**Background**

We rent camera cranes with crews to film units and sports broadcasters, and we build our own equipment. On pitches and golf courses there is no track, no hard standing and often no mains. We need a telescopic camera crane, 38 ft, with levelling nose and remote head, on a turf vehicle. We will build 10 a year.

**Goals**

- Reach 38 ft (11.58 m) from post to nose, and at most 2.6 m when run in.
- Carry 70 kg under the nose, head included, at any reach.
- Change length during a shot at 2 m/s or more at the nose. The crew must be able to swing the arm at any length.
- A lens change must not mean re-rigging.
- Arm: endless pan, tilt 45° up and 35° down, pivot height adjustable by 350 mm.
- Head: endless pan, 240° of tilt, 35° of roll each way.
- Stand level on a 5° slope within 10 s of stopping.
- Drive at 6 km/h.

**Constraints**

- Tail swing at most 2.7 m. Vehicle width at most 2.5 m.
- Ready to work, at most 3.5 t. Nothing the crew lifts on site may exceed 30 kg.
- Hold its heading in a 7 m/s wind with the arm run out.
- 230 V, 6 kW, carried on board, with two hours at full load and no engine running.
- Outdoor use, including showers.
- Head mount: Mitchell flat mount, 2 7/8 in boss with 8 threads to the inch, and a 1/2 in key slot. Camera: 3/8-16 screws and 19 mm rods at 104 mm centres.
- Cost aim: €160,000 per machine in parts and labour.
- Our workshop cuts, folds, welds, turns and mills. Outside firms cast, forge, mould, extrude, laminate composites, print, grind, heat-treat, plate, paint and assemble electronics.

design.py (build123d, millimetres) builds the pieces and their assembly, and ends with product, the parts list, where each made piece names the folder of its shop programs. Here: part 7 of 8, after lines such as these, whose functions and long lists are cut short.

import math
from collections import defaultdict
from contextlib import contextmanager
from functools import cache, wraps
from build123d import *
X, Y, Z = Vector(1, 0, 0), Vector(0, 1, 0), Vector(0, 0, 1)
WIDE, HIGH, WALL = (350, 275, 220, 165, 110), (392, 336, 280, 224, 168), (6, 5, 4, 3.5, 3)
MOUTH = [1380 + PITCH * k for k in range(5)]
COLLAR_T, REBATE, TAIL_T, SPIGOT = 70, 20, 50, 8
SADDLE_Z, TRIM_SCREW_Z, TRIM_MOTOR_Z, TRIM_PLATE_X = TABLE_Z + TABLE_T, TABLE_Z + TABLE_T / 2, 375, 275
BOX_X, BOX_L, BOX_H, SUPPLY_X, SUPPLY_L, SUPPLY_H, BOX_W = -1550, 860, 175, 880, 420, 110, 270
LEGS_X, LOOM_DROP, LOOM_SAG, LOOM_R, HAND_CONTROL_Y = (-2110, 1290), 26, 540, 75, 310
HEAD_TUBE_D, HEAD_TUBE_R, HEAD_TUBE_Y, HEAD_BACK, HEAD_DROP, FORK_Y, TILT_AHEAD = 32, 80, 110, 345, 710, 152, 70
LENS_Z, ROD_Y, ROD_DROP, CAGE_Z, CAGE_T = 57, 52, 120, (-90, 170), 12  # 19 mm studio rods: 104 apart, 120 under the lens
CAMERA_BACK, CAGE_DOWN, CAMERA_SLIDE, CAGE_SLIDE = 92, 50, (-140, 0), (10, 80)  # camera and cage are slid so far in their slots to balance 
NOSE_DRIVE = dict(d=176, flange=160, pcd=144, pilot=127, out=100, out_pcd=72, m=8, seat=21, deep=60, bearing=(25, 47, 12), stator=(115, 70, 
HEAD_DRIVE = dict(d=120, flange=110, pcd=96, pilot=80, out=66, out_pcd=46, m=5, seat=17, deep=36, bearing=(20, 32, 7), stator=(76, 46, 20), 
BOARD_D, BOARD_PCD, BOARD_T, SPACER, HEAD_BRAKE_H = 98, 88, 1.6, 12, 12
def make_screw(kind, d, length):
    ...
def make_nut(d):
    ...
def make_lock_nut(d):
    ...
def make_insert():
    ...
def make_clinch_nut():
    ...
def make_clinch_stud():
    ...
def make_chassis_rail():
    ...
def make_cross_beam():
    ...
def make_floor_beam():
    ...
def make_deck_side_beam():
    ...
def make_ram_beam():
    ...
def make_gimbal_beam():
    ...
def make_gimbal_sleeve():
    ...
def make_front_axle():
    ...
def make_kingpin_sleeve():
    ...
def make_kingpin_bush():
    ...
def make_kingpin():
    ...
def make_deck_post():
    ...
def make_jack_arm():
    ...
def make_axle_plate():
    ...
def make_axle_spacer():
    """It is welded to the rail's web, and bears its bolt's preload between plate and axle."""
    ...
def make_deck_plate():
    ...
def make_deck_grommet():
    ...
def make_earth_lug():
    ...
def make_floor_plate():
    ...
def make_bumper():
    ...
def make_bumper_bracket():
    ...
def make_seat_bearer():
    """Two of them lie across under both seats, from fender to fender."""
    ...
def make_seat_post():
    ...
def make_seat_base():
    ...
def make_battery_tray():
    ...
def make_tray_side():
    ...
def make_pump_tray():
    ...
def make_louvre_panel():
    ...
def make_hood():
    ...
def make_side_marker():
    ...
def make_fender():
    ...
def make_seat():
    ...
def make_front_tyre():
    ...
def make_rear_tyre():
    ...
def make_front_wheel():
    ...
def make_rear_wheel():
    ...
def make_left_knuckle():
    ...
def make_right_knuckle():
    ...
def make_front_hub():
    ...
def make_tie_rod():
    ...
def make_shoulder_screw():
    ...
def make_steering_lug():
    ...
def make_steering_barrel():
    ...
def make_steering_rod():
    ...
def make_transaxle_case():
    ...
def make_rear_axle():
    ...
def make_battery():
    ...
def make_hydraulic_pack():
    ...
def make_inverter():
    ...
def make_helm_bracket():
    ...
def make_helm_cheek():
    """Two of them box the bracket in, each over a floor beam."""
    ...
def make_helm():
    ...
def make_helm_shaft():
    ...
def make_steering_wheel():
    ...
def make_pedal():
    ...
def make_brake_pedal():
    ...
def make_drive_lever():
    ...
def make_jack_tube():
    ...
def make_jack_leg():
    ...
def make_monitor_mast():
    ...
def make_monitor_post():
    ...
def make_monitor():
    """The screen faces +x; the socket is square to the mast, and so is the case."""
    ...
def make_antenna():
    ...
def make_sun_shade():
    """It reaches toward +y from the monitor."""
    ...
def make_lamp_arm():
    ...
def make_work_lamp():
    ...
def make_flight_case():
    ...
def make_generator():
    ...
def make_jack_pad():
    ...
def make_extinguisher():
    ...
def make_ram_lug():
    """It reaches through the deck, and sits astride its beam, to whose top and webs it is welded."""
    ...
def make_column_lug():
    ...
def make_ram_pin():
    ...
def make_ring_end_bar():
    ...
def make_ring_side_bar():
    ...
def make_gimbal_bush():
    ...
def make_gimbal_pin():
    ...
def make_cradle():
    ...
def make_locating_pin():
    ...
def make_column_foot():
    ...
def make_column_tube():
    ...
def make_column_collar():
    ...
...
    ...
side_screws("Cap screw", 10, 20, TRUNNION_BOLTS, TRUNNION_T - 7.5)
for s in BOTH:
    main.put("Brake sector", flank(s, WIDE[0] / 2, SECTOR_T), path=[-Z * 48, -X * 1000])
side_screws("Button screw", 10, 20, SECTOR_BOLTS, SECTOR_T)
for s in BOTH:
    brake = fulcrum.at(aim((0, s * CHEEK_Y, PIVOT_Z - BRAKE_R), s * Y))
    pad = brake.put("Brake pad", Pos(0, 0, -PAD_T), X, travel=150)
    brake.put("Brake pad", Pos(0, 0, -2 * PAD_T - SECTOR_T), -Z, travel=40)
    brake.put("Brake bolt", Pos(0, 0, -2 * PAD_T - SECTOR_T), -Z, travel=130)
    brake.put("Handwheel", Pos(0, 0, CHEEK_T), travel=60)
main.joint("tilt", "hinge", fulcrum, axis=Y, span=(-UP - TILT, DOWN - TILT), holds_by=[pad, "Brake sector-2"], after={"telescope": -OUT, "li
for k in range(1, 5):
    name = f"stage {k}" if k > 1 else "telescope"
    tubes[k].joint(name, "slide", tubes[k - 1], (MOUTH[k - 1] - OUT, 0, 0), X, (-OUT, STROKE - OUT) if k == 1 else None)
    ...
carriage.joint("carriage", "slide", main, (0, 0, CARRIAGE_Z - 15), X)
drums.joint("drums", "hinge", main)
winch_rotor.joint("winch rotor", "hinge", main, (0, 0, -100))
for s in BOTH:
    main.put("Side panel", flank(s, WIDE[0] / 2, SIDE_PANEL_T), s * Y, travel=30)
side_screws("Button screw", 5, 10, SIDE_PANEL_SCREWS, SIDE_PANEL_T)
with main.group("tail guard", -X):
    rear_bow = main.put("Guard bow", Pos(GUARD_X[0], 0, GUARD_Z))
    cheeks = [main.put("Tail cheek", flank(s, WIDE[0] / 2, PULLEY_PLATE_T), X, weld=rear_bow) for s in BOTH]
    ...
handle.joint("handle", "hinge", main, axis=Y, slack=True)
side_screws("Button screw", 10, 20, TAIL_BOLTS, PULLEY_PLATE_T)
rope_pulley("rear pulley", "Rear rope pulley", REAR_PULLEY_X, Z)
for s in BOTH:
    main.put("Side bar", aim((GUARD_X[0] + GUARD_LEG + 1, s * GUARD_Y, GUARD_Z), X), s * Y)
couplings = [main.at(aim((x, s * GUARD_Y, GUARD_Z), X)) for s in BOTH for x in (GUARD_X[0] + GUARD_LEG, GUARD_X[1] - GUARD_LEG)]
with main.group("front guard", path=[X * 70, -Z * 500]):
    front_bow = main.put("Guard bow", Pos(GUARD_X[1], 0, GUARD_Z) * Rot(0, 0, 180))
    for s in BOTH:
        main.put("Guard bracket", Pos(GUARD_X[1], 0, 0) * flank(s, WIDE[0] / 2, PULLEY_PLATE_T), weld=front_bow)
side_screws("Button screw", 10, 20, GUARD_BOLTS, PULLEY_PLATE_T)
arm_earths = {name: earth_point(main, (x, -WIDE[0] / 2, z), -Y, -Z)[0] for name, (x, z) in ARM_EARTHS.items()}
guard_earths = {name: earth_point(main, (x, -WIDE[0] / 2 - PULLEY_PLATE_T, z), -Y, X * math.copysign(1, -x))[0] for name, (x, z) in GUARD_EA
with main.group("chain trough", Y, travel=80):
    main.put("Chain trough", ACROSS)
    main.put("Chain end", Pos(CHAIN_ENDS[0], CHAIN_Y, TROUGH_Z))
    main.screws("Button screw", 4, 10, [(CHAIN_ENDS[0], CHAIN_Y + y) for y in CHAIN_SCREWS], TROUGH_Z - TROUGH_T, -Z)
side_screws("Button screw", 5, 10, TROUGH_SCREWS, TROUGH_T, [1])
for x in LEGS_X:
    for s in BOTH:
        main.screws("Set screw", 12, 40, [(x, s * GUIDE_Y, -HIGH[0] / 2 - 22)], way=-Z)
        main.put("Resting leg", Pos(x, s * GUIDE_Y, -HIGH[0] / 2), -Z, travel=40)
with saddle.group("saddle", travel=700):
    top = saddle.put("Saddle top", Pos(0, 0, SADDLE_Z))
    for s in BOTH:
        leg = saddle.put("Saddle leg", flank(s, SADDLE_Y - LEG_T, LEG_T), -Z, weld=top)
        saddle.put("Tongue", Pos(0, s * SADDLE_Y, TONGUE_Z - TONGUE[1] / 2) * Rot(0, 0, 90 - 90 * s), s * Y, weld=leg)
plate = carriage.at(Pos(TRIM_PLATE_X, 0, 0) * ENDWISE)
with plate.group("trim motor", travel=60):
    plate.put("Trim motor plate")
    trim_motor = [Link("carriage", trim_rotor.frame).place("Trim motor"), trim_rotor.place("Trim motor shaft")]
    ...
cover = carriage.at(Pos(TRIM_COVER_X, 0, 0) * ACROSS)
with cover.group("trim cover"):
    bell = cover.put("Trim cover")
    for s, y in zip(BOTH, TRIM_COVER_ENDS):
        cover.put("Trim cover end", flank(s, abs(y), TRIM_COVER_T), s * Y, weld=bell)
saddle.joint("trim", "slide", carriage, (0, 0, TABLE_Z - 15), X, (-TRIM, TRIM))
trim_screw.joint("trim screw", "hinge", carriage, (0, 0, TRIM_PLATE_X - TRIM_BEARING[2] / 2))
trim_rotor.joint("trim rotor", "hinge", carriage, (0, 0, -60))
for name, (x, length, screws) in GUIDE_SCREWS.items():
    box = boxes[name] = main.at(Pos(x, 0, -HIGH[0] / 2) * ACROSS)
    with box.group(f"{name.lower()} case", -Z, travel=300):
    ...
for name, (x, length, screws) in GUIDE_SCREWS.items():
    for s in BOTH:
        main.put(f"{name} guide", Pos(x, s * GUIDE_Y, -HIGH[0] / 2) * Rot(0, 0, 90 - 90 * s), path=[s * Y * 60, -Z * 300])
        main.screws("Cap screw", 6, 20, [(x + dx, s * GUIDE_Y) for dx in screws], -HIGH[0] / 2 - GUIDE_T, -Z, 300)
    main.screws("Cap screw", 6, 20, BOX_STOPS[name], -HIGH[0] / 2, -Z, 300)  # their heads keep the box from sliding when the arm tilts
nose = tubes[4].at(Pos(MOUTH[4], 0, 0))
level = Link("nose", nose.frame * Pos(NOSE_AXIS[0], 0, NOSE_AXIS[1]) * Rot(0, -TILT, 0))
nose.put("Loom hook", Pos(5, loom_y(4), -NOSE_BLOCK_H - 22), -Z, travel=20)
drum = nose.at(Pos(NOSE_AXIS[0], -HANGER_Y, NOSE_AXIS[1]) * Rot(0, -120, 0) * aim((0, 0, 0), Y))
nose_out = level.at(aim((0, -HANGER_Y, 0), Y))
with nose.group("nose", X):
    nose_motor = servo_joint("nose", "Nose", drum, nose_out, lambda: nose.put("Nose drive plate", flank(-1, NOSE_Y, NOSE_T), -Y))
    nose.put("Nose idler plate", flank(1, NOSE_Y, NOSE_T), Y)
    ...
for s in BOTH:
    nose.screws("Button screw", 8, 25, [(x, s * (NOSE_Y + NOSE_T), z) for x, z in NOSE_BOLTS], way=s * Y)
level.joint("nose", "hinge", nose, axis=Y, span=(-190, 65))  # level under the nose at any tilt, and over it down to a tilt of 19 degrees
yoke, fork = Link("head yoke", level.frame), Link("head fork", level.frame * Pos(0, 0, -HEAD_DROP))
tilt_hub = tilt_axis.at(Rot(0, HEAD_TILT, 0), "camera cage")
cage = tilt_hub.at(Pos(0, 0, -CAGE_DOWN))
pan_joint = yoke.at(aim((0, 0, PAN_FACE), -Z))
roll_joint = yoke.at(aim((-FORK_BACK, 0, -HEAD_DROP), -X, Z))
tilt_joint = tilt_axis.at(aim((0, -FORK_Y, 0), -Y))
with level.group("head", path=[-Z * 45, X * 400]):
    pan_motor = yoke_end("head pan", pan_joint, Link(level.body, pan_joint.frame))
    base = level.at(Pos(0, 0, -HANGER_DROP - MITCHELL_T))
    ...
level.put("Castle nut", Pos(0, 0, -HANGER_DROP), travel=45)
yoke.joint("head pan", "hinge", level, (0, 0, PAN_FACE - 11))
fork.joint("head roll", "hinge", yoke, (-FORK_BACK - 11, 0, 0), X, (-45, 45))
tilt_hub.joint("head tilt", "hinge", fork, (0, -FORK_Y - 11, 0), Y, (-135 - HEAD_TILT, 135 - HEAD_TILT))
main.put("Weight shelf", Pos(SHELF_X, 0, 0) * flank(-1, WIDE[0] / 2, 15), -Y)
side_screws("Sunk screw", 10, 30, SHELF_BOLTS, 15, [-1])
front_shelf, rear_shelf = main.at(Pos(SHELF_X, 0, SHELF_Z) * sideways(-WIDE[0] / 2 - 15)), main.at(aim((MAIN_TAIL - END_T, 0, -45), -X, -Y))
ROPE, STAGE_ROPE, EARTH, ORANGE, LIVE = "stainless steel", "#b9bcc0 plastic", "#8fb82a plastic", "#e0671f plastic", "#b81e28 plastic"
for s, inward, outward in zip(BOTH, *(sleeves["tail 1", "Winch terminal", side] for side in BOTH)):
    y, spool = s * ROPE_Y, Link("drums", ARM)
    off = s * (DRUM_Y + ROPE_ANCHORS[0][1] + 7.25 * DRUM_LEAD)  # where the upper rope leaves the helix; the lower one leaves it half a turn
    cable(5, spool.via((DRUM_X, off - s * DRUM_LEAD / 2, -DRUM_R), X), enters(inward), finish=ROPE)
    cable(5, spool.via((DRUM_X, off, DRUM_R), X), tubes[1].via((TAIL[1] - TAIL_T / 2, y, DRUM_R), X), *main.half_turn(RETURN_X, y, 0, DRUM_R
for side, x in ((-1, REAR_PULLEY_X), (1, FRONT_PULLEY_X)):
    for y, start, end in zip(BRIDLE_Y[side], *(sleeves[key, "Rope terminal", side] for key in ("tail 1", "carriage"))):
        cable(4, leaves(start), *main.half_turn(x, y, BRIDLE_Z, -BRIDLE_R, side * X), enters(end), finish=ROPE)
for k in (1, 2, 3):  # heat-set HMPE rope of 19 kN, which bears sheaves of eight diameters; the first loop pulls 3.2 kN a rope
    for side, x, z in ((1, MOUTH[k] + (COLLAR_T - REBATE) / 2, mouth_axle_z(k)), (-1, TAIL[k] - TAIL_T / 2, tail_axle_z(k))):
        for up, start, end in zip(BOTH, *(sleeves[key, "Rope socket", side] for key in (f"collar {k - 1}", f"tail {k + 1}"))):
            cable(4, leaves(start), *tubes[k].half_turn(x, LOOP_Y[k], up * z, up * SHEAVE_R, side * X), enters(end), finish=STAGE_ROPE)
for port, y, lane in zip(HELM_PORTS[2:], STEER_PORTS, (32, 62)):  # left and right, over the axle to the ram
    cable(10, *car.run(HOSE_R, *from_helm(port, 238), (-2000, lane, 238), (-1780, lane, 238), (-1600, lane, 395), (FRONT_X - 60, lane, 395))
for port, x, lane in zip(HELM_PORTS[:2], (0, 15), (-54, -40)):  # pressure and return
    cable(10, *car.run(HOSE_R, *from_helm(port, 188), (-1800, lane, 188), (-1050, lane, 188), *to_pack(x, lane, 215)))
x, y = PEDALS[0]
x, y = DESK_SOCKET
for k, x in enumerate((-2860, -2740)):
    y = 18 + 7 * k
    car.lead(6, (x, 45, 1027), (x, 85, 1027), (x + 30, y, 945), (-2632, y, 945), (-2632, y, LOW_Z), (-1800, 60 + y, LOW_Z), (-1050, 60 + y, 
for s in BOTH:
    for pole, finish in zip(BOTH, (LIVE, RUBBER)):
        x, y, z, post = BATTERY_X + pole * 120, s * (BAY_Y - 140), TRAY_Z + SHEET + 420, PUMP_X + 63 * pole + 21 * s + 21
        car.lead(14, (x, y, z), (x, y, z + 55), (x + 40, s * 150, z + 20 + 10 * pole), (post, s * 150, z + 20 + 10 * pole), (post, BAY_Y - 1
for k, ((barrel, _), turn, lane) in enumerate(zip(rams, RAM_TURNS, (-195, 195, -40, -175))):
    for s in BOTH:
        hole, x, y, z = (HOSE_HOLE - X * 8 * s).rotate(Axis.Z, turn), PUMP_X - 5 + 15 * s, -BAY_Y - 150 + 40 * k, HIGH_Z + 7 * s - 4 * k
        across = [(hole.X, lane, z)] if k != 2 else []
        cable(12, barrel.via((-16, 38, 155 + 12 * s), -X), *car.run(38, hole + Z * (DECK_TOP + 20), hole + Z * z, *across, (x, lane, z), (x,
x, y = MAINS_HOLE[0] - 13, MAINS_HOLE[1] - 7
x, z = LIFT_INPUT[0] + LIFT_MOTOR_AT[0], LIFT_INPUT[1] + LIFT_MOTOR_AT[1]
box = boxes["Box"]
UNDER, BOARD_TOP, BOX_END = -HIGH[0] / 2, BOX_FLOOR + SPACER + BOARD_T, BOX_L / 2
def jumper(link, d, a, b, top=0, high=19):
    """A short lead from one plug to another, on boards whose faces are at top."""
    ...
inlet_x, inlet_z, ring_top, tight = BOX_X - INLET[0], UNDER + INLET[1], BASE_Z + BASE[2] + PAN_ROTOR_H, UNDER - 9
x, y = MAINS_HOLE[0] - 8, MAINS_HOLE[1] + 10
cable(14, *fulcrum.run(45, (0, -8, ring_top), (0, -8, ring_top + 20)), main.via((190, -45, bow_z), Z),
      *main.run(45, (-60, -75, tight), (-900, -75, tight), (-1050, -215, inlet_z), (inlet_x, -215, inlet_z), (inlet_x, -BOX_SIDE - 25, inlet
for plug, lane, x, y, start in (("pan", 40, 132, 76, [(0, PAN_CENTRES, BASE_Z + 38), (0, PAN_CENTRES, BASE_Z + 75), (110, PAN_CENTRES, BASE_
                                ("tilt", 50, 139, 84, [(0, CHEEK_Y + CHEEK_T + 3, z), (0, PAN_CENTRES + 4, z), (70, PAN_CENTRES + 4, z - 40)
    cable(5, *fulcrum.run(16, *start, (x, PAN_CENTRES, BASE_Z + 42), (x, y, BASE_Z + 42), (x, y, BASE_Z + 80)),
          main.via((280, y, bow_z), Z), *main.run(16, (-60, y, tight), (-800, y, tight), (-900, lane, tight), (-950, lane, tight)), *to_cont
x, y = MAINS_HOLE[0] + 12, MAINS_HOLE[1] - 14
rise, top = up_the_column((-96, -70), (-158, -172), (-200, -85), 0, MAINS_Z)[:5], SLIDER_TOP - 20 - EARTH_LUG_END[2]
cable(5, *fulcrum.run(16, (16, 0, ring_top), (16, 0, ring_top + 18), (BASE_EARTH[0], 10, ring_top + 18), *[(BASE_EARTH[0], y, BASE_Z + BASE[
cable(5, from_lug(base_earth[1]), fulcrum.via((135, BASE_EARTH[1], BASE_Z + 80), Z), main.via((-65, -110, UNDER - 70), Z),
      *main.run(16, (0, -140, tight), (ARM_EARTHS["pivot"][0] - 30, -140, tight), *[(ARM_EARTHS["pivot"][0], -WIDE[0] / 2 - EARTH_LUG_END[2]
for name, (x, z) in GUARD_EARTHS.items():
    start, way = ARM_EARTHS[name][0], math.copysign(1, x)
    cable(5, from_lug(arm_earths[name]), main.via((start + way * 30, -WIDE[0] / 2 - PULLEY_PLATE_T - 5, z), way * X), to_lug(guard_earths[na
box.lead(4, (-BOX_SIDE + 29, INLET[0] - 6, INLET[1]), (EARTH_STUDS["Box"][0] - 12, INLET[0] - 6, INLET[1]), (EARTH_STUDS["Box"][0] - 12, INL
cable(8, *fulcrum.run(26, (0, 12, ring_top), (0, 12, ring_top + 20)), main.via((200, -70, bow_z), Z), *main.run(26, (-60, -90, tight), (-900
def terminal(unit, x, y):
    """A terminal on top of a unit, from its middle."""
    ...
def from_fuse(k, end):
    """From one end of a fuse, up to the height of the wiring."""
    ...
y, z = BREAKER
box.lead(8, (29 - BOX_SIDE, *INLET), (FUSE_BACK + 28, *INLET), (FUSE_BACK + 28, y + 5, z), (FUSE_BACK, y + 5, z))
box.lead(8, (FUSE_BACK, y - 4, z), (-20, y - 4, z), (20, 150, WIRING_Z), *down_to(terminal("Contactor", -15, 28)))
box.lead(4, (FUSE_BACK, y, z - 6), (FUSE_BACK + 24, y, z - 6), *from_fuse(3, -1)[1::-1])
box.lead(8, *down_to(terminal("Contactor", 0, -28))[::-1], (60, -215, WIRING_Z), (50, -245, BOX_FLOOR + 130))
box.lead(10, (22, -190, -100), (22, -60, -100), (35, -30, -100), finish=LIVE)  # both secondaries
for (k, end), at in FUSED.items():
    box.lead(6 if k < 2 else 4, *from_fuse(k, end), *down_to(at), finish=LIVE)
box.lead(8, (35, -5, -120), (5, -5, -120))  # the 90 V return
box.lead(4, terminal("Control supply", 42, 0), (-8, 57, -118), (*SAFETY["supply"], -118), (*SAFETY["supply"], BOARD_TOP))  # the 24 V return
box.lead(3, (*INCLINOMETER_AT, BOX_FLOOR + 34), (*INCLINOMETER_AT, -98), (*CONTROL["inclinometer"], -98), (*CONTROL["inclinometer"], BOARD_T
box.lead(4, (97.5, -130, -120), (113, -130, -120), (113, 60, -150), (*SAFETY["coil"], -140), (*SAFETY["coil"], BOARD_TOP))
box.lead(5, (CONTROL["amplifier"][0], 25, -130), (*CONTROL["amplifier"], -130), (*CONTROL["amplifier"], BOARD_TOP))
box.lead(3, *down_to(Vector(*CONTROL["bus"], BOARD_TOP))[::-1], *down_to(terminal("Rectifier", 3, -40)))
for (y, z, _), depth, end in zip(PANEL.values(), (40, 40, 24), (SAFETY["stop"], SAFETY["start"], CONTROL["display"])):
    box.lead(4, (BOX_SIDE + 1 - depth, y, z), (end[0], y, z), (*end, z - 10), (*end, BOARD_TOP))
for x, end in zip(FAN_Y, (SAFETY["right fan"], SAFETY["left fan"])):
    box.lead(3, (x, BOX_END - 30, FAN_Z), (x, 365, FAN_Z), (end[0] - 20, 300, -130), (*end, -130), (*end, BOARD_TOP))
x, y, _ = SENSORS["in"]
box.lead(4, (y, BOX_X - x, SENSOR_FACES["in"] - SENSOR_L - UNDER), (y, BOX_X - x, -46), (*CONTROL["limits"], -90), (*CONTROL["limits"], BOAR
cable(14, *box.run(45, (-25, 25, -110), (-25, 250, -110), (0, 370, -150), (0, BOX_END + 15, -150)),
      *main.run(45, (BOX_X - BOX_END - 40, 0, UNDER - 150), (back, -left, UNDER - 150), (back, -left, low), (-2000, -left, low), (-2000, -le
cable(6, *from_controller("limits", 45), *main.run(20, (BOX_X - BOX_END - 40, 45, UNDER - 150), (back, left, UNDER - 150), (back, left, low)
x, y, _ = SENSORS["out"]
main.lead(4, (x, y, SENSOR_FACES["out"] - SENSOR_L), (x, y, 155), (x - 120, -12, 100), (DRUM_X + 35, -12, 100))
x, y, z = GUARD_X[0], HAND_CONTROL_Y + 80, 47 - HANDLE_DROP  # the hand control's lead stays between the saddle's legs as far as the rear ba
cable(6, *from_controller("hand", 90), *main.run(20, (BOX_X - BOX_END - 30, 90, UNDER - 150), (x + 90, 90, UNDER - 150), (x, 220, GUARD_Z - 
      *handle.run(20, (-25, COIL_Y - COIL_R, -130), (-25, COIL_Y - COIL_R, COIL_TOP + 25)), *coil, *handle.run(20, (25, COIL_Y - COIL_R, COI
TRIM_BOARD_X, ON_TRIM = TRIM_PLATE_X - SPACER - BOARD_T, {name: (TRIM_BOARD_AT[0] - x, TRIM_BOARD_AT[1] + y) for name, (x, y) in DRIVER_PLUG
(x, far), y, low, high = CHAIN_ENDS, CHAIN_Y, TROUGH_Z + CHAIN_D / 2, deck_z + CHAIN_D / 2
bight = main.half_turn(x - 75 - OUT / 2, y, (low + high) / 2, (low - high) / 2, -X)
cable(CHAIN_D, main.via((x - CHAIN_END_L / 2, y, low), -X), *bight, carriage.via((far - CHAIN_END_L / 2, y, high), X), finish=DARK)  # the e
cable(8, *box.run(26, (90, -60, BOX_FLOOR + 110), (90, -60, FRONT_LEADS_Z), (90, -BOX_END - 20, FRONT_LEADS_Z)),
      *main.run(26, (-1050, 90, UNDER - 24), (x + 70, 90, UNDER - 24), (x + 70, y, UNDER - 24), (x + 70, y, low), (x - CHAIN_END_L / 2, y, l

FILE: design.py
carriage.lead(8, (far - CHAIN_END_L / 2, y, high), (TRIM_GROMMET[0], y, high), (*TRIM_GROMMET, high), (TRIM_GROMMET[0], *ON_TRIM["supply"]), (TRIM_BOARD_X, *ON_TRIM["supply"]))
carriage.lead(5, (TRIM_BOARD_X, *ON_TRIM["motor"]), (235, *ON_TRIM["motor"]), (235, 50, TRIM_MOTOR_Z), (235, TRIM_MOTOR_D / 2, TRIM_MOTOR_Z))
carriage.lead(4, (TRIM_BOARD_X, *ON_TRIM["encoder"]), (180, *ON_TRIM["encoder"]), (110, 70, TRIM_MOTOR_Z), (110, TRIM_MOTOR_D / 2, TRIM_MOTOR_Z))
for board in driver_boards:  # the bus pair of each supply cable runs on to its own plug
    jumper(board, 1.5, DRIVER_PLUGS["supply"], DRIVER_PLUGS["bus"])
for lane, start in ((-45, [*from_fuse(2, 1), (-45, 100, FRONT_LEADS_Z)]), (0, [terminal("Rectifier", -15, -40), (55, -60, FRONT_LEADS_Z), (0, -300, FRONT_LEADS_Z)])):  # 230 V to the head supply, 28 V to the loom
    cable(8, *box.run(24, *start, (lane, -BOX_END - 20, FRONT_LEADS_Z)), *main.run(26, (-950, lane, tight), (500, lane, tight), (600, lane, UNDER + SUPPLY_LEADS_Z), (SUPPLY_X - 130, lane, UNDER + SUPPLY_LEADS_Z)))

# the loom hangs in eight turns, from collar to trolley to collar
hooks = []
for k in range(4):
    hooks += [(tubes[k], Vector(MOUTH[k] + (COLLAR_T - REBATE) / 2 - 10, loom_y(k), -HIGH[k] / 2 - COLLAR_UNDER)), (trolleys[k + 1], Vector(0, 0, -TROLLEY_DROP))]
hooks = [(link, at - Z * (LOOM_DROP + 4)) for link, at in hooks + [(nose, Vector(5, loom_y(4), -NOSE_BLOCK_H - 22))]]
loom = main.run(LOOM_R, (SUPPLY_X + 130, 45, UNDER + SUPPLY_LEADS_Z), (1160, 45, UNDER + SUPPLY_LEADS_Z), (1230, 230, hooks[0][1].Z), (hooks[0][1].X, 230, hooks[0][1].Z), hooks[0][1])
for k, ((link, at), (ahead, there)) in enumerate(zip(hooks, hooks[1:])):
    a, b, along, aside = Vector(link.point(at)), Vector(ahead.point(there)), Vector(fulcrum.way(X)), Vector(fulcrum.way(-Y))
    low, slant, near, far = (a + b) / 2 - Z * (LOOM_SAG - LOOM_R), (2 * along - aside).normalized(), Link(link.body), Link(ahead.body)
    loom += [near.via(a + (aside - Z) * LOOM_R + along * 15, -Z), near.via(low - slant * LOOM_R, -Z), (far if k % 2 else near).via(low - Z * LOOM_R, slant),
             far.via(low + slant * LOOM_R, Z), far.via(b - (aside + Z) * LOOM_R - along * 15, Z), ahead.via(there, -Y)]
cable(LOOM_D, *loom, nose.via(hooks[-1][1] + (X - Y) * LOOM_R, X), nose.via((165, -30, -75), X / 3 + Z), nose_box.via(Vector(LID_SOCKET) - X * 34, X))

# ================================================================ cables of nose and head
start, web, stator_z, shield_z, _ = levels(NOSE_DRIVE)
NOSE_BOARD_Z, ON_NOSE = 3 + SPACER + BOARD_T, {name: (-y, x) for name, (x, y) in DRIVER_PLUGS.items()}
coils = NOSE_DRIVE["stator"][0] / 2 - 5
for (d, off), plug in zip(GLAND_LEADS.items(), ("motor", "encoder")):
    z, entry = shield_z + GLAND_UP + off, Vector(MOTOR_SOCKET) + Z * off
    inside = [(coils, 0, stator_z + NOSE_DRIVE["stator"][2] + 3), (coils, 0, z)] if plug == "motor" else [(NOSE_DRIVE["sensor"] / 2, 0, z)]
    Link(nose.body).lead(d, *map(drum.point, [*inside, (NOSE_DRIVE["d"] / 2 + GLAND_L + 28 + off, 0, z)]), *[nose_box.point(entry + X * x) for x in (56, 34)])
    nose_box.lead(d, entry - X * 20, entry - X * 32, (*ON_NOSE[plug], entry.Z), (*ON_NOSE[plug], NOSE_BOARD_Z))
jumper(nose_box, 2, ON_NOSE["encoder"], ON_NOSE["brake"], NOSE_BOARD_Z, 23)  # the brake's pair comes in the encoder's cable
nose_box.lead(5, (-80.75, ON_NOSE["supply"][1], 42), (*ON_NOSE["supply"], 42), (*ON_NOSE["supply"], NOSE_BOARD_Z), finish=LIVE)
for x, y in NOSE_PLUGS:
    nose_box.lead(4, (-80.75, y / 6, 48), (-70, y / 6, 48), (x, y, 48), (x, y, 64.75), finish=LIVE)
start, web, stator_z, shield_z, shaft_end = levels(HEAD_DRIVE)
BOARD_Z, LID_Z = shield_z + SHIELD_T + SPACER + HEAD_BRAKE_H, HEAD_DRIVE["end"] + COVER_T


def to_slip_ring(joint, body, outside):
    """From outside the output face, up the wire tube."""
    return Link(body, joint.frame).run(20, *outside, (0, 0, shaft_end - 2))


cable(6, *nose_box.run(20, (*NOSE_PLUGS[1], 124.75), (*NOSE_PLUGS[1], 165), (120, -110, 150)), level.via((20, -190, 70), X - Z), level.via((40, -195, -60), -Z),
      *to_slip_ring(pan_joint, "nose", [(0, 150, -90), (0, 0, -90)]), finish=ORANGE)
for joint in (pan_joint, roll_joint, tilt_joint):
    # the motor's three phases, the brake's pair and the encoder's ribbon go round the board's rim; three of the ribbon's five cores are drawn
    lead_y, rim, under, over, top = 5 - HEAD_DRIVE["stator"][0] / 2, -BOARD_D / 2 - 1.6, BOARD_Z - 6, BOARD_Z + 20, BOARD_Z + BOARD_T
    for core in (-1.6, 0, 1.6):
        x, y = DRIVER_PLUGS["motor"][0] + core, DRIVER_PLUGS["motor"][1]
        cable(1.5, *joint.run(4.5, (x, lead_y, stator_z + HEAD_DRIVE["stator"][2] + 3), (x, lead_y, under), (x, rim, under), (x, rim, over), (x, y, over), (x, y, top)))
        x, y = DRIVER_PLUGS["encoder"][0], DRIVER_PLUGS["encoder"][1] + core
        cable(1.5, *joint.run(4.5, (-HEAD_DRIVE["sensor"] / 2, y, under), (rim, y, under), (rim, y, over), (x, y, over), (x, y, top)))
    for core in (-0.8, 0.8):
        x, y = DRIVER_PLUGS["brake"][0], DRIVER_PLUGS["brake"][1] + core
        cable(1.5, *joint.run(4.5, (HEAD_DRIVE["sensor"] / 2 - 1, y, under - HEAD_BRAKE_H), (-rim, y, under - HEAD_BRAKE_H), (-rim, y, over), (x, y, over), (x, y, top)))
    joint.lead(4, (0, 6, LID_Z + 3), (0, 6, LID_Z + 28), (0, COVER_HOLE, LID_Z + 28), (0, COVER_HOLE, LID_Z - 12), (*DRIVER_PLUGS["supply"], top))
out_of = lambda joint, x: joint.run(20, (0, -6, LID_Z + 3), (0, -6, LID_Z + 28), (x, -6, LID_Z + 28))
cable(6, *out_of(pan_joint, -150), yoke.via((-HEAD_BACK - 110, 0, -520), -Z), *roll_joint.run(20, (60, -6, LID_Z + 30), (0, -6, LID_Z + 30), (0, -6, LID_Z + 3)))
cable(6, *tilt_joint.run(20, (0, -6, LID_Z + 3), (0, -6, LID_Z + 28), (-150, -6, LID_Z + 28), (-250, 0, 60), (-250, 0, -25)), *to_slip_ring(roll_joint, fork.body, [(0, -45, -42), (0, 0, -42)]))
cable(6, *tilt_hub.run(20, (30 - CAMERA_BACK, -70, 0), (30 - CAMERA_BACK, -98, 0), (0, -98, 0), (0, CAGE_IN + 2, 0)), *to_slip_ring(tilt_joint, cage.body, [(0, 0, -10)]))
roof_z, top = CAGE_Z[1] + CAGE_T, LENS_Z + 80
x, rods = -CAMERA_BACK, TOP_RODS_X
cage.lead(4, (x - 40, -45, top), (x - 40, -45, roof_z + 20), (-70, GYRO_AT[1], roof_z + 20), (GYRO_AT[0] - 25, GYRO_AT[1], roof_z + 20))
cage.lead(5, (x - 170, 50, LENS_Z), (x - 170, 120, LENS_Z), (rods - 22, 120, roof_z + 45), (rods + 10, 120, roof_z + 45), finish=LIVE)
cage.lead(5, (x - 80, 70, LENS_Z + 40), (x - 80, 210, LENS_Z + 40), (rods + 220, 210, roof_z + 90), (rods + 250, 120, roof_z + 44), (rods + 290, 120, roof_z + 44))
cage.lead(4, (x - 60, 70, LENS_Z + 40), (x - 60, 220, LENS_Z + 40), (rods + 360, 220, roof_z - 55), (rods + 395, 150, roof_z - 55), (rods + 425, 150, roof_z - 55), finish=LIVE)
cage.lead(4, (rods + 360, 120, roof_z + 44), (rods + 395, 120, roof_z + 44), (rods + 395, 120, roof_z - 55), (rods + 425, 120, roof_z - 55))

if __name__ == "__main__":
    assembly = Compound(children=[
        *[place * make_chassis_rail() for place in PLACES["Chassis rail"]],  # Chassis rail
        *[place * make_front_axle() for place in PLACES["Front axle"]],  # Front axle
        *[place * make_cross_beam() for place in PLACES["Cross beam"]],  # Cross beam
        *[place * make_floor_beam() for place in PLACES["Floor beam"]],  # Floor beam
        *[place * make_kingpin_sleeve() for place in PLACES["Kingpin sleeve"]],  # Kingpin sleeve
        *[place * make_axle_spacer() for place in PLACES["Axle spacer"]],  # Axle spacer
        *[place * make_axle_plate() for place in PLACES["Axle plate"]],  # Axle plate
        *[place * make_steering_lug() for place in PLACES["Steering lug"]],  # Steering lug
        *[place * make_deck_post() for place in PLACES["Deck post"]],  # Deck post
        *[place * make_gimbal_beam() for place in PLACES["Gimbal beam"]],  # Gimbal beam
        *[place * make_gimbal_sleeve() for place in PLACES["Gimbal sleeve"]],  # Gimbal sleeve
        *[place * make_ram_beam() for place in PLACES["Ram beam"]],  # Ram beam
        *[place * make_deck_side_beam() for place in PLACES["Deck side beam"]],  # Deck side beam
        *[place * make_jack_arm() for place in PLACES["Jack arm"]],  # Jack arm
        *[place * make_deck_plate() for place in PLACES["Deck plate"]],  # Deck plate
        *[place * make_floor_plate() for place in PLACES["Floor plate"]],  # Floor plate
        *[place * make_bumper() for place in PLACES["Bumper"]],  # Bumper
        *[place * make_bumper_bracket() for place in PLACES["Bumper bracket"]],  # Bumper bracket
        *[place * make_seat_post() for place in PLACES["Seat post"]],  # Seat post
        *[place * make_seat_bearer() for place in PLACES["Seat bearer"]],  # Seat bearer
        *[place * make_seat_base() for place in PLACES["Seat base"]],  # Seat base
        *[place * make_clinch_stud() for place in PLACES["Clinch stud M6"]],  # Clinch stud M6

        *[place * make_helm_bracket() for place in PLACES["Helm bracket"]],  # Helm bracket
        *[place * make_helm_cheek() for place in PLACES["Helm cheek"]],  # Helm cheek
        *[place * make_monitor_mast() for place in PLACES["Monitor mast"]],  # Monitor mast
        *[place * make_monitor_post() for place in PLACES["Monitor post"]],  # Monitor post
        *[place * make_lamp_arm() for place in PLACES["Lamp arm"]],  # Lamp arm
        *[place * make_tray_side() for place in PLACES["Tray side"]],  # Tray side
        *[place * make_battery_tray() for place in PLACES["Battery tray"]],  # Battery tray
        *[place * make_clinch_nut() for place in PLACES["Clinch nut M6"]],  # Clinch nut M6
        *[place * make_pump_tray() for place in PLACES["Pump tray"]],  # Pump tray
        *[place * make_jack_tube() for place in PLACES["Jack tube"]],  # Jack tube
        *[place * make_jack_leg() for place in PLACES["Jack leg"]],  # Jack leg
        *[place * make_ram_lug() for place in PLACES["Ram lug"]],  # Ram lug
        *[place * make_transaxle_case() for place in PLACES["Transaxle case"]],  # Transaxle case
        *[place * make_rear_axle() for place in PLACES["Rear axle"]],  # Rear axle
        *[place * make_screw("Hex bolt", 12, 130) for place in PLACES["Hex bolt M12x130"]],  # Hex bolt M12x130
        *[place * make_rear_wheel() for place in PLACES["Rear wheel"]],  # Rear wheel
        *[place * make_rear_tyre() for place in PLACES["Rear tyre"]],  # Rear tyre
        *[place * make_screw("Hex bolt", 12, 25) for place in PLACES["Hex bolt M12x25"]],  # Hex bolt M12x25
        *[place * make_kingpin_bush() for place in PLACES["Kingpin bush"]],  # Kingpin bush
        *[place * make_left_knuckle() for place in PLACES["Left knuckle"]],  # Left knuckle
        *[place * make_front_hub() for place in PLACES["Front hub"]],  # Front hub
        *[place * make_kingpin() for place in PLACES["Kingpin"]],  # Kingpin
        *[place * make_lock_nut(16) for place in PLACES["Lock nut M16"]],  # Lock nut M16
        *[place * make_front_wheel() for place in PLACES["Front wheel"]],  # Front wheel
        *[place * make_front_tyre() for place in PLACES["Front tyre"]],  # Front tyre
        *[place * make_right_knuckle() for place in PLACES["Right knuckle"]],  # Right knuckle
        *[place * make_tie_rod() for place in PLACES["Tie rod"]],  # Tie rod
        *[place * make_shoulder_screw() for place in PLACES["Shoulder screw"]],  # Shoulder screw
        *[place * make_steering_barrel() for place in PLACES["Steering barrel"]],  # Steering barrel
        *[place * make_steering_rod() for place in PLACES["Steering rod"]],  # Steering rod
        *[place * make_screw("Button screw", 10, 20) for place in PLACES["Button screw M10x20"]],  # Button screw M10x20
        *[place * make_deck_grommet() for place in PLACES["Deck grommet"]],  # Deck grommet
        *[place * make_earth_lug() for place in PLACES["Earth lug"]],  # Earth lug
        *[place * make_screw("Button screw", 6, 10) for place in PLACES["Button screw M6x10"]],  # Button screw M6x10
        *[place * make_stop_button() for place in PLACES["Stop button"]],  # Stop button
        *[place * make_panel_nut_22() for place in PLACES["Panel nut 22"]],  # Panel nut 22
        *[place * make_desk_socket() for place in PLACES["Desk socket"]],  # Desk socket
        *[place * make_battery() for place in PLACES["Battery"]],  # Battery
        *[place * make_screw("Hex bolt", 8, 16) for place in PLACES["Hex bolt M8x16"]],  # Hex bolt M8x16
        *[place * make_louvre_panel() for place in PLACES["Louvre panel"]],  # Louvre panel
        *[place * make_hydraulic_pack() for place in PLACES["Hydraulic pack"]],  # Hydraulic pack
        *[place * make_inverter() for place in PLACES["Inverter"]],  # Inverter
        *[place * make_seat() for place in PLACES["Seat"]],  # Seat
        *[place * make_fender() for place in PLACES["Fender"]],  # Fender
        *[place * make_insert() for place in PLACES["Insert M6"]],  # Insert M6
        *[place * make_brake_pedal() for place in PLACES["Brake pedal"]],  # Brake pedal
        *[place * make_pedal() for place in PLACES["Pedal"]],  # Pedal
        *[place * make_drive_lever() for place in PLACES["Drive lever"]],  # Drive lever
        *[place * make_helm() for place in PLACES["Helm"]],  # Helm
        *[place * make_helm_shaft() for place in PLACES["Helm shaft"]],  # Helm shaft
        *[place * make_hood() for place in PLACES["Hood"]],  # Hood
        *[place * make_side_marker() for place in PLACES["Side marker"]],  # Side marker
        *[place * make_screw("Button screw", 6, 18) for place in PLACES["Button screw M6x18"]],  # Button screw M6x18
        *[place * make_steering_wheel() for place in PLACES["Steering wheel"]],  # Steering wheel
        *[place * make_screw("Button screw", 8, 25) for place in PLACES["Button screw M8x25"]],  # Button screw M8x25
        *[place * make_monitor() for place in PLACES["Monitor"]],  # Monitor
        *[place * make_screw("Set screw", 8, 20) for place in PLACES["Set screw M8x20"]],  # Set screw M8x20
        *[place * make_sun_shade() for place in PLACES["Sun shade"]],  # Sun shade
        *[place * make_screw("Button screw", 5, 10) for place in PLACES["Button screw M5x10"]],  # Button screw M5x10
        *[place * make_antenna() for place in PLACES["Antenna"]],  # Antenna
        *[place * make_work_lamp() for place in PLACES["Work lamp"]],  # Work lamp
        *[place * make_screw("Cap screw", 8, 35) for place in PLACES["Cap screw M8x35"]],  # Cap screw M8x35
        *[place * make_flight_case() for place in PLACES["Flight case"]],  # Flight case
        *[place * make_generator() for place in PLACES["Generator"]],  # Generator
        *[place * make_jack_pad() for place in PLACES["Jack pad"]],  # Jack pad
        *[place * make_extinguisher() for place in PLACES["Extinguisher"]],  # Extinguisher
        *[place * make_lock_nut(6) for place in PLACES["Lock nut M6"]],  # Lock nut M6
        *[place * make_gimbal_bush() for place in PLACES["Gimbal bush"]],  # Gimbal bush
        *[place * make_ring_end_bar() for place in PLACES["Ring end bar"]],  # Ring end bar
        *[place * make_ring_side_bar() for place in PLACES["Ring side bar"]],  # Ring side bar
        *[place * make_cradle() for place in PLACES["Cradle"]],  # Cradle
        *[place * make_gimbal_pin() for place in PLACES["Gimbal pin"]],  # Gimbal pin
        *[place * make_locating_pin() for place in PLACES["Locating pin"]],  # Locating pin
        *[place * make_lift_gearbox() for place in PLACES["Lift gearbox"]],  # Lift gearbox
        *[place * make_lift_worm_wheel() for place in PLACES["Lift worm wheel"]],  # Lift worm wheel
        *[place * make_lift_worm() for place in PLACES["Lift worm"]],  # Lift worm
        *[place * make_lift_motor_plate() for place in PLACES["Lift motor plate"]],  # Lift motor plate
        *[place * make_screw("Cap screw", 8, 25) for place in PLACES["Cap screw M8x25"]],  # Cap screw M8x25
        *[place * make_lift_motor() for place in PLACES["Lift motor"]],  # Lift motor
        *[place * make_lift_armature() for place in PLACES["Lift armature"]],  # Lift armature
        *[place * make_lift_big_pulley() for place in PLACES["Lift big pulley"]],  # Lift big pulley
        *[place * make_lift_small_pulley() for place in PLACES["Lift small pulley"]],  # Lift small pulley
        *[place * make_lift_belt() for place in PLACES["Lift belt"]],  # Lift belt
        *[place * make_screw("Cap screw", 10, 40) for place in PLACES["Cap screw M10x40"]],  # Cap screw M10x40
        *[place * make_column_foot() for place in PLACES["Column foot"]],  # Column foot
        *[place * make_column_tube() for place in PLACES["Column tube"]],  # Column tube
        *[place * make_column_collar() for place in PLACES["Column collar"]],  # Column collar
        *[place * make_clamp_boss() for place in PLACES["Clamp boss"]],  # Clamp boss
        *[place * make_column_lug() for place in PLACES["Column lug"]],  # Column lug
        *[place * make_column_liner() for place in PLACES["Column liner"]],  # Column liner
        *[place * make_liner_shim() for place in PLACES["Liner shim"]],  # Liner shim
        *[place * make_screw("Cap screw", 20, 50) for place in PLACES["Cap screw M20x50"]],  # Cap screw M20x50
        *[place * make_nut_plate() for place in PLACES["Nut plate"]],  # Nut plate
        *[place * make_slider_tube() for place in PLACES["Slider tube"]],  # Slider tube
        *[place * make_column_cap() for place in PLACES["Column cap"]],  # Column cap
        *[place * make_lift_screw() for place in PLACES["Lift screw"]],  # Lift screw
        *[place * make_lift_nut() for place in PLACES["Lift nut"]],  # Lift nut
        *[place * make_column_grommet() for place in PLACES["Column grommet"]],  # Column grommet
        *[place * make_screw("Set screw", 20, 60) for place in PLACES["Set screw M20x60"]],  # Set screw M20x60
        *[place * make_nut(20) for place in PLACES["Nut M20"]],  # Nut M20
        *[place * make_column_box() for place in PLACES["Column box"]],  # Column box
        *[place * make_ram_barrel() for place in PLACES["Ram barrel"]],  # Ram barrel
        *[place * make_ram_rod() for place in PLACES["Ram rod"]],  # Ram rod
        *[place * make_ram_ball() for place in PLACES["Ram ball"]],  # Ram ball
        *[place * make_ram_pin() for place in PLACES["Ram pin"]],  # Ram pin
        *[place * make_pan_disc() for place in PLACES["Pan disc"]],  # Pan disc
        *[place * make_screw("Sunk screw", 10, 30) for place in PLACES["Sunk screw M10x30"]],  # Sunk screw M10x30
        *[place * make_pan_pulley() for place in PLACES["Pan pulley"]],  # Pan pulley
        *[place * make_pan_bearing_inner_ring() for place in PLACES["Pan bearing inner ring"]],  # Pan bearing inner ring
        *[place * make_pan_bearing_outer_ring() for place in PLACES["Pan bearing outer ring"]],  # Pan bearing outer ring
        *[place * make_screw("Cap screw", 8, 50) for place in PLACES["Cap screw M8x50"]],  # Cap screw M8x50
        *[place * make_fulcrum_base() for place in PLACES["Fulcrum base"]],  # Fulcrum base
        *[place * make_cheek() for place in PLACES["Cheek"]],  # Cheek
        *[place * make_tilt_bearing_inner_ring() for place in PLACES["Tilt bearing inner ring"]],  # Tilt bearing inner ring
        *[place * make_tilt_bearing_outer_ring() for place in PLACES["Tilt bearing outer ring"]],  # Tilt bearing outer ring
        *[place * make_trunnion_plate() for place in PLACES["Trunnion plate"]],  # Trunnion plate
        *[place * make_trunnion() for place in PLACES["Trunnion"]],  # Trunnion
        *[place * make_bearing_cover() for place in PLACES["Bearing cover"]],  # Bearing cover
        *[place * make_screw("Button screw", 4, 10) for place in PLACES["Button screw M4x10"]],  # Button screw M4x10
        *[place * make_screw("Cap screw", 12, 60) for place in PLACES["Cap screw M12x60"]],  # Cap screw M12x60
        *[place * make_encoder() for place in PLACES["Encoder"]],  # Encoder
        *[place * make_pan_encoder_shaft() for place in PLACES["Pan encoder shaft"]],  # Pan encoder shaft
        *[place * make_pan_pinion() for place in PLACES["Pan pinion"]],  # Pan pinion
        *[place * make_screw("Set screw", 3, 6) for place in PLACES["Set screw M3x6"]],  # Set screw M3x6
        *[place * make_tilt_encoder_shaft() for place in PLACES["Tilt encoder shaft"]],  # Tilt encoder shaft
        *[place * make_tilt_pinion() for place in PLACES["Tilt pinion"]],  # Tilt pinion
        *[place * make_tilt_pulley() for place in PLACES["Tilt pulley"]],  # Tilt pulley
        *[place * make_tilt_belt() for place in PLACES["Tilt belt"]],  # Tilt belt
        *[place * make_buffer_bracket() for place in PLACES["Buffer bracket"]],  # Buffer bracket
        *[place * make_tilt_buffer() for place in PLACES["Tilt buffer"]],  # Tilt buffer
        *[place * make_caliper_pin() for place in PLACES["Caliper pin"]],  # Caliper pin
        *[place * make_pan_caliper() for place in PLACES["Pan caliper"]],  # Pan caliper
        *[place * make_caliper_pad() for place in PLACES["Caliper pad"]],  # Caliper pad
        *[place * make_screw("Cap screw", 8, 60) for place in PLACES["Cap screw M8x60"]],  # Cap screw M8x60
        *[place * make_pan_slip_ring() for place in PLACES["Pan slip ring"]],  # Pan slip ring
        *[place * make_pan_slip_ring_rotor() for place in PLACES["Pan slip ring rotor"]],  # Pan slip ring rotor
        *[place * make_pan_belt() for place in PLACES["Pan belt"]],  # Pan belt
        *[place * make_caliper_jaw() for place in PLACES["Caliper jaw"]],  # Caliper jaw
        *[place * make_screw("Cap screw", 12, 40) for place in PLACES["Cap screw M12x40"]],  # Cap screw M12x40
        *[place * make_brake_lever() for place in PLACES["Brake lever"]],  # Brake lever
        *[place * make_main_tube() for place in PLACES["Main tube"]],  # Main tube
        *[place * make_guide_rail() for place in PLACES["Guide rail"]],  # Guide rail
        *[place * make_tube_1() for place in PLACES["Tube 1"]],  # Tube 1
        *[place * make_cable_trolley() for place in PLACES["Cable trolley"]],  # Cable trolley
        *[place * make_loom_hook() for place in PLACES["Loom hook"]],  # Loom hook
        *[place * make_tube_2() for place in PLACES["Tube 2"]],  # Tube 2
        *[place * make_tube_3() for place in PLACES["Tube 3"]],  # Tube 3
        *[place * make_tube_4() for place in PLACES["Tube 4"]],  # Tube 4
        *[place * make_collar_3() for place in PLACES["Collar 3"]],  # Collar 3
        *[place * make_track_roller() for place in PLACES["Track roller"]],  # Track roller
        *[place * make_rope_sheave() for place in PLACES["Rope sheave"]],  # Rope sheave
        *[place * make_mouth_axle_4() for place in PLACES["Mouth axle 4"]],  # Mouth axle 4
        *[place * make_screw("Set screw", 6, 16) for place in PLACES["Set screw M6x16"]],  # Set screw M6x16
        *[place * make_counter_roller() for place in PLACES["Counter roller"]],  # Counter roller
        *[place * make_eccentric_bush() for place in PLACES["Eccentric bush"]],  # Eccentric bush
        *[place * make_screw("Set screw", 5, 8) for place in PLACES["Set screw M5x8"]],  # Set screw M5x8
        *[place * make_buffer() for place in PLACES["Buffer"]],  # Buffer
        *[place * make_tail_frame_4() for place in PLACES["Tail frame 4"]],  # Tail frame 4
        *[place * make_tail_axle_4() for place in PLACES["Tail axle 4"]],  # Tail axle 4
        *[place * make_rope_socket() for place in PLACES["Rope socket"]],  # Rope socket
        *[place * make_nut(6) for place in PLACES["Nut M6"]],  # Nut M6
        *[place * make_screw("Set screw", 10, 25) for place in PLACES["Set screw M10x25"]],  # Set screw M10x25
        *[place * make_inspection_cover() for place in PLACES["Inspection cover"]],  # Inspection cover
        *[place * make_screw("Sunk screw", 3, 6) for place in PLACES["Sunk screw M3x6"]],  # Sunk screw M3x6
        *[place * make_collar_2() for place in PLACES["Collar 2"]],  # Collar 2
        *[place * make_mouth_axle_3() for place in PLACES["Mouth axle 3"]],  # Mouth axle 3
        *[place * make_tail_frame_3() for place in PLACES["Tail frame 3"]],  # Tail frame 3
        *[place * make_tail_axle_3() for place in PLACES["Tail axle 3"]],  # Tail axle 3
        *[place * make_collar_1() for place in PLACES["Collar 1"]],  # Collar 1
        *[place * make_mouth_axle_2() for place in PLACES["Mouth axle 2"]],  # Mouth axle 2
        *[place * make_tail_frame_2() for place in PLACES["Tail frame 2"]],  # Tail frame 2
        *[place * make_tail_axle_2() for place in PLACES["Tail axle 2"]],  # Tail axle 2
        *[place * make_main_collar() for place in PLACES["Main collar"]],  # Main collar
        *[place * make_mouth_axle_1() for place in PLACES["Mouth axle 1"]],  # Mouth axle 1
        *[place * make_tail_frame_1() for place in PLACES["Tail frame 1"]],  # Tail frame 1
        *[place * make_tail_axle_1() for place in PLACES["Tail axle 1"]],  # Tail axle 1
        *[place * make_rope_terminal() for place in PLACES["Rope terminal"]],  # Rope terminal
        *[place * make_nut(8) for place in PLACES["Nut M8"]],  # Nut M8
        *[place * make_winch_terminal() for place in PLACES["Winch terminal"]],  # Winch terminal
        *[place * make_nut(10) for place in PLACES["Nut M10"]],  # Nut M10
        *[place * make_fairlead() for place in PLACES["Fairlead"]],  # Fairlead
        *[place * make_return_pulley() for place in PLACES["Return pulley"]],  # Return pulley
        *[place * make_stop_block() for place in PLACES["Stop block"]],  # Stop block
        *[place * make_end_buffer() for place in PLACES["End buffer"]],  # End buffer
        *[place * make_magnet() for place in PLACES["Magnet"]],  # Magnet
        *[place * make_screw("Cap screw", 4, 16) for place in PLACES["Cap screw M4x16"]],  # Cap screw M4x16
        *[place * make_screw("Button screw", 10, 30) for place in PLACES["Button screw M10x30"]],  # Button screw M10x30
        *[place * make_end_plate() for place in PLACES["End plate"]],  # End plate
        *[place * make_winch_gearbox() for place in PLACES["Winch gearbox"]],  # Winch gearbox
        *[place * make_winch_shaft() for place in PLACES["Winch shaft"]],  # Winch shaft
        *[place * make_winch_pinion() for place in PLACES["Winch pinion"]],  # Winch pinion
        *[place * make_winch_motor() for place in PLACES["Winch motor"]],  # Winch motor
        *[place * make_winch_armature() for place in PLACES["Winch armature"]],  # Winch armature
        *[place * make_drum() for place in PLACES["Drum"]],  # Drum

        *[place * make_screw("Set screw", 6, 10) for place in PLACES["Set screw M6x10"]],  # Set screw M6x10
        *[place * make_end_washer() for place in PLACES["End washer"]],  # End washer
        *[place * make_left_drum() for place in PLACES["Left drum"]],  # Left drum
        *[place * make_sensor_box() for place in PLACES["Sensor box"]],  # Sensor box
        *[place * make_limit_sensor() for place in PLACES["Limit sensor"]],  # Limit sensor
        *[place * make_wedge_plate() for place in PLACES["Wedge plate"]],  # Wedge plate
        *[place * make_rope_pulley() for place in PLACES["Rope pulley"]],  # Rope pulley
        *[place * make_pulley_bearing_inner_ring() for place in PLACES["Pulley bearing inner ring"]],  # Pulley bearing inner ring
        *[place * make_pulley_bearing_outer_ring() for place in PLACES["Pulley bearing outer ring"]],  # Pulley bearing outer ring
        *[place * make_pulley_spacer() for place in PLACES["Pulley spacer"]],  # Pulley spacer
        *[place * make_pulley_shaft() for place in PLACES["Pulley shaft"]],  # Pulley shaft
        *[place * make_pulley_hood() for place in PLACES["Pulley hood"]],  # Pulley hood
        *[place * make_screw("Button screw", 3, 6) for place in PLACES["Button screw M3x6"]],  # Button screw M3x6
        *[place * make_track_rail() for place in PLACES["Track rail"]],  # Track rail
        *[place * make_track_block() for place in PLACES["Track block"]],  # Track block
        *[place * make_screw("Cap screw", 5, 20) for place in PLACES["Cap screw M5x20"]],  # Cap screw M5x20
        *[place * make_carriage_plate() for place in PLACES["Carriage plate"]],  # Carriage plate
        *[place * make_rope_bar() for place in PLACES["Rope bar"]],  # Rope bar
        *[place * make_trim_rail() for place in PLACES["Trim rail"]],  # Trim rail
        *[place * make_trim_block() for place in PLACES["Trim block"]],  # Trim block
        *[place * make_trim_table() for place in PLACES["Trim table"]],  # Trim table
        *[place * make_screw("Cap screw", 5, 25) for place in PLACES["Cap screw M5x25"]],  # Cap screw M5x25
        *[place * make_trim_screw() for place in PLACES["Trim screw"]],  # Trim screw
        *[place * make_trim_nut() for place in PLACES["Trim nut"]],  # Trim nut
        *[place * make_screw("Cap screw", 6, 20) for place in PLACES["Cap screw M6x20"]],  # Cap screw M6x20
        *[place * make_trim_bearing_block() for place in PLACES["Trim bearing block"]],  # Trim bearing block
        *[place * make_trim_bearing_inner_ring() for place in PLACES["Trim bearing inner ring"]],  # Trim bearing inner ring
        *[place * make_trim_bearing_outer_ring() for place in PLACES["Trim bearing outer ring"]],  # Trim bearing outer ring
        *[place * make_trim_lock_nut() for place in PLACES["Trim lock nut"]],  # Trim lock nut
        *[place * make_washer_m10() for place in PLACES["Washer M10"]],  # Washer M10
        *[place * make_chain_end() for place in PLACES["Chain end"]],  # Chain end
        *[place * make_screw("Cap screw", 4, 30) for place in PLACES["Cap screw M4x30"]],  # Cap screw M4x30
        *[place * make_screw("Cap screw", 10, 20) for place in PLACES["Cap screw M10x20"]],  # Cap screw M10x20
        *[place * make_brake_sector() for place in PLACES["Brake sector"]],  # Brake sector
        *[place * make_brake_pad() for place in PLACES["Brake pad"]],  # Brake pad
        *[place * make_brake_bolt() for place in PLACES["Brake bolt"]],  # Brake bolt
        *[place * make_handwheel() for place in PLACES["Handwheel"]],  # Handwheel
        *[place * make_side_panel() for place in PLACES["Side panel"]],  # Side panel
        *[place * make_guard_bow() for place in PLACES["Guard bow"]],  # Guard bow
        *[place * make_tail_cheek() for place in PLACES["Tail cheek"]],  # Tail cheek
        *[place * make_guard_post() for place in PLACES["Guard post"]],  # Guard post
        *[place * make_top_bow() for place in PLACES["Top bow"]],  # Top bow
        *[place * make_top_hoop() for place in PLACES["Top hoop"]],  # Top hoop
        *[place * make_handle_eye() for place in PLACES["Handle eye"]],  # Handle eye
        *[place * make_stop_ring() for place in PLACES["Stop ring"]],  # Stop ring
        *[place * make_pull_handle() for place in PLACES["Pull handle"]],  # Pull handle
        *[place * make_rear_rope_pulley() for place in PLACES["Rear rope pulley"]],  # Rear rope pulley
        *[place * make_side_bar() for place in PLACES["Side bar"]],  # Side bar
        *[place * make_bar_coupling() for place in PLACES["Bar coupling"]],  # Bar coupling
        *[place * make_guard_bracket() for place in PLACES["Guard bracket"]],  # Guard bracket
        *[place * make_hand_control() for place in PLACES["Hand control"]],  # Hand control
        *[place * make_thumb_screw() for place in PLACES["Thumb screw"]],  # Thumb screw
        *[place * make_chain_trough() for place in PLACES["Chain trough"]],  # Chain trough
        *[place * make_screw("Set screw", 12, 40) for place in PLACES["Set screw M12x40"]],  # Set screw M12x40
        *[place * make_resting_leg() for place in PLACES["Resting leg"]],  # Resting leg
        *[place * make_saddle_top() for place in PLACES["Saddle top"]],  # Saddle top
        *[place * make_saddle_leg() for place in PLACES["Saddle leg"]],  # Saddle leg
        *[place * make_tongue() for place in PLACES["Tongue"]],  # Tongue
        *[place * make_trim_motor_plate() for place in PLACES["Trim motor plate"]],  # Trim motor plate
        *[place * make_trim_motor() for place in PLACES["Trim motor"]],  # Trim motor
        *[place * make_trim_motor_shaft() for place in PLACES["Trim motor shaft"]],  # Trim motor shaft
        *[place * make_board_pillar() for place in PLACES["Board pillar"]],  # Board pillar
        *[place * make_driver_board() for place in PLACES["Driver board"]],  # Driver board
        *[place * make_trim_floor() for place in PLACES["Trim floor"]],  # Trim floor
        *[place * make_screw("Button screw", 3, 10) for place in PLACES["Button screw M3x10"]],  # Button screw M3x10
        *[place * make_grommet() for place in PLACES["Grommet"]],  # Grommet
        *[place * make_trim_big_pulley() for place in PLACES["Trim big pulley"]],  # Trim big pulley
        *[place * make_trim_small_pulley() for place in PLACES["Trim small pulley"]],  # Trim small pulley
        *[place * make_trim_belt() for place in PLACES["Trim belt"]],  # Trim belt
        *[place * make_trim_cover() for place in PLACES["Trim cover"]],  # Trim cover
        *[place * make_trim_cover_end() for place in PLACES["Trim cover end"]],  # Trim cover end
        *[place * make_electronics_box() for place in PLACES["Electronics box"]],  # Electronics box
        *[place * make_vent_panel() for place in PLACES["Vent panel"]],  # Vent panel
        *[place * make_edge_seal() for place in PLACES["Edge seal"]],  # Edge seal
        *[place * make_box_cowl() for place in PLACES["Box cowl"]],  # Box cowl
        *[place * make_fan_panel() for place in PLACES["Fan panel"]],  # Fan panel
        *[place * make_fan() for place in PLACES["Fan"]],  # Fan
        *[place * make_lock_nut(5) for place in PLACES["Lock nut M5"]],  # Lock nut M5
        *[place * make_gyro_unit() for place in PLACES["Gyro unit"]],  # Gyro unit
        *[place * make_lock_nut(4) for place in PLACES["Lock nut M4"]],  # Lock nut M4
        *[place * make_transformer() for place in PLACES["Transformer"]],  # Transformer
        *[place * make_servo_amplifier() for place in PLACES["Servo amplifier"]],  # Servo amplifier
        *[place * make_contactor() for place in PLACES["Contactor"]],  # Contactor
        *[place * make_rectifier() for place in PLACES["Rectifier"]],  # Rectifier
        *[place * make_control_supply() for place in PLACES["Control supply"]],  # Control supply
        *[place * make_board_spacer() for place in PLACES["Board spacer"]],  # Board spacer
        *[place * make_controller_board() for place in PLACES["Controller board"]],  # Controller board
        *[place * make_safety_board() for place in PLACES["Safety board"]],  # Safety board
        *[place * make_start_button() for place in PLACES["Start button"]],  # Start button
        *[place * make_display() for place in PLACES["Display"]],  # Display
        *[place * make_fuse_holder() for place in PLACES["Fuse holder"]],  # Fuse holder
        *[place * make_panel_nut_16() for place in PLACES["Panel nut 16"]],  # Panel nut 16
        *[place * make_mains_inlet() for place in PLACES["Mains inlet"]],  # Mains inlet
        *[place * make_main_breaker() for place in PLACES["Main breaker"]],  # Main breaker
        *[place * make_supply_box() for place in PLACES["Supply box"]],  # Supply box
        *[place * make_supply_panel() for place in PLACES["Supply panel"]],  # Supply panel
        *[place * make_supply_cowl() for place in PLACES["Supply cowl"]],  # Supply cowl
        *[place * make_head_supply() for place in PLACES["Head supply"]],  # Head supply
        *[place * make_box_guide() for place in PLACES["Box guide"]],  # Box guide
        *[place * make_supply_guide() for place in PLACES["Supply guide"]],  # Supply guide
        *[place * make_nose_block() for place in PLACES["Nose block"]],  # Nose block
        *[place * make_nose_housing() for place in PLACES["Nose housing"]],  # Nose housing
        *[place * make_nose_bearing_inner_ring() for place in PLACES["Nose bearing inner ring"]],  # Nose bearing inner ring
        *[place * make_nose_bearing_outer_ring() for place in PLACES["Nose bearing outer ring"]],  # Nose bearing outer ring
        *[place * make_nose_stator() for place in PLACES["Nose stator"]],  # Nose stator
        *[place * make_nose_rotor_shaft() for place in PLACES["Nose rotor shaft"]],  # Nose rotor shaft
        *[place * make_nose_rotor() for place in PLACES["Nose rotor"]],  # Nose rotor
        *[place * make_nose_bearing_shield() for place in PLACES["Nose bearing shield"]],  # Nose bearing shield
        *[place * make_nose_brake() for place in PLACES["Nose brake"]],  # Nose brake
        *[place * make_nose_brake_hub() for place in PLACES["Nose brake hub"]],  # Nose brake hub
        *[place * make_nose_drive_plate() for place in PLACES["Nose drive plate"]],  # Nose drive plate
        *[place * make_nose_wave_generator() for place in PLACES["Nose wave generator"]],  # Nose wave generator
        *[place * make_nose_circlip() for place in PLACES["Nose circlip"]],  # Nose circlip
        *[place * make_nose_reducer() for place in PLACES["Nose reducer"]],  # Nose reducer
        *[place * make_nose_flexspline() for place in PLACES["Nose flexspline"]],  # Nose flexspline
        *[place * make_twin_gland() for place in PLACES["Twin gland"]],  # Twin gland
        *[place * make_nose_idler_plate() for place in PLACES["Nose idler plate"]],  # Nose idler plate
        *[place * make_nose_cap() for place in PLACES["Nose cap"]],  # Nose cap
        *[place * make_nose_tray() for place in PLACES["Nose tray"]],  # Nose tray
        *[place * make_nose_gasket() for place in PLACES["Nose gasket"]],  # Nose gasket
        *[place * make_nose_lid() for place in PLACES["Nose lid"]],  # Nose lid
        *[place * make_nose_lid_side() for place in PLACES["Nose lid side"]],  # Nose lid side
        *[place * make_nose_socket() for place in PLACES["Nose socket"]],  # Nose socket
        *[place * make_loom_socket() for place in PLACES["Loom socket"]],  # Loom socket
        *[place * make_screw("Button screw", 3, 16) for place in PLACES["Button screw M3x16"]],  # Button screw M3x16
        *[place * make_drive_hanger() for place in PLACES["Drive hanger"]],  # Drive hanger
        *[place * make_idler_hanger() for place in PLACES["Idler hanger"]],  # Idler hanger
        *[place * make_hanger_bearing_inner_ring() for place in PLACES["Hanger bearing inner ring"]],  # Hanger bearing inner ring
        *[place * make_hanger_bearing_outer_ring() for place in PLACES["Hanger bearing outer ring"]],  # Hanger bearing outer ring
        *[place * make_mitchell_plate() for place in PLACES["Mitchell plate"]],  # Mitchell plate
        *[place * make_head_housing() for place in PLACES["Head housing"]],  # Head housing
        *[place * make_head_bearing_inner_ring() for place in PLACES["Head bearing inner ring"]],  # Head bearing inner ring
        *[place * make_head_bearing_outer_ring() for place in PLACES["Head bearing outer ring"]],  # Head bearing outer ring
        *[place * make_head_stator() for place in PLACES["Head stator"]],  # Head stator
        *[place * make_head_rotor_shaft() for place in PLACES["Head rotor shaft"]],  # Head rotor shaft
        *[place * make_head_rotor() for place in PLACES["Head rotor"]],  # Head rotor
        *[place * make_head_bearing_shield() for place in PLACES["Head bearing shield"]],  # Head bearing shield
        *[place * make_head_encoder() for place in PLACES["Head encoder"]],  # Head encoder
        *[place * make_head_encoder_hub() for place in PLACES["Head encoder hub"]],  # Head encoder hub
        *[place * make_long_pillar() for place in PLACES["Long pillar"]],  # Long pillar
        *[place * make_yoke_plate() for place in PLACES["Yoke plate"]],  # Yoke plate
        *[place * make_head_wave_generator() for place in PLACES["Head wave generator"]],  # Head wave generator
        *[place * make_head_circlip() for place in PLACES["Head circlip"]],  # Head circlip
        *[place * make_head_reducer() for place in PLACES["Head reducer"]],  # Head reducer
        *[place * make_head_flexspline() for place in PLACES["Head flexspline"]],  # Head flexspline
        *[place * make_screw("Cap screw", 5, 30) for place in PLACES["Cap screw M5x30"]],  # Cap screw M5x30
        *[place * make_wire_tube() for place in PLACES["Wire tube"]],  # Wire tube
        *[place * make_joint_cover() for place in PLACES["Joint cover"]],  # Joint cover
        *[place * make_slip_ring() for place in PLACES["Slip ring"]],  # Slip ring
        *[place * make_slip_ring_rotor() for place in PLACES["Slip ring rotor"]],  # Slip ring rotor
        *[place * make_cover_gland() for place in PLACES["Cover gland"]],  # Cover gland
        *[place * make_tube_clamp() for place in PLACES["Tube clamp"]],  # Tube clamp
        *[place * make_mitchell_base() for place in PLACES["Mitchell base"]],  # Mitchell base
        *[place * make_head_tube() for place in PLACES["Head tube"]],  # Head tube
        *[place * make_fork_beam() for place in PLACES["Fork beam"]],  # Fork beam
        *[place * make_screw("Button screw", 6, 40) for place in PLACES["Button screw M6x40"]],  # Button screw M6x40
        *[place * make_fork_arm() for place in PLACES["Fork arm"]],  # Fork arm
        *[place * make_tilt_hub() for place in PLACES["Tilt hub"]],  # Tilt hub
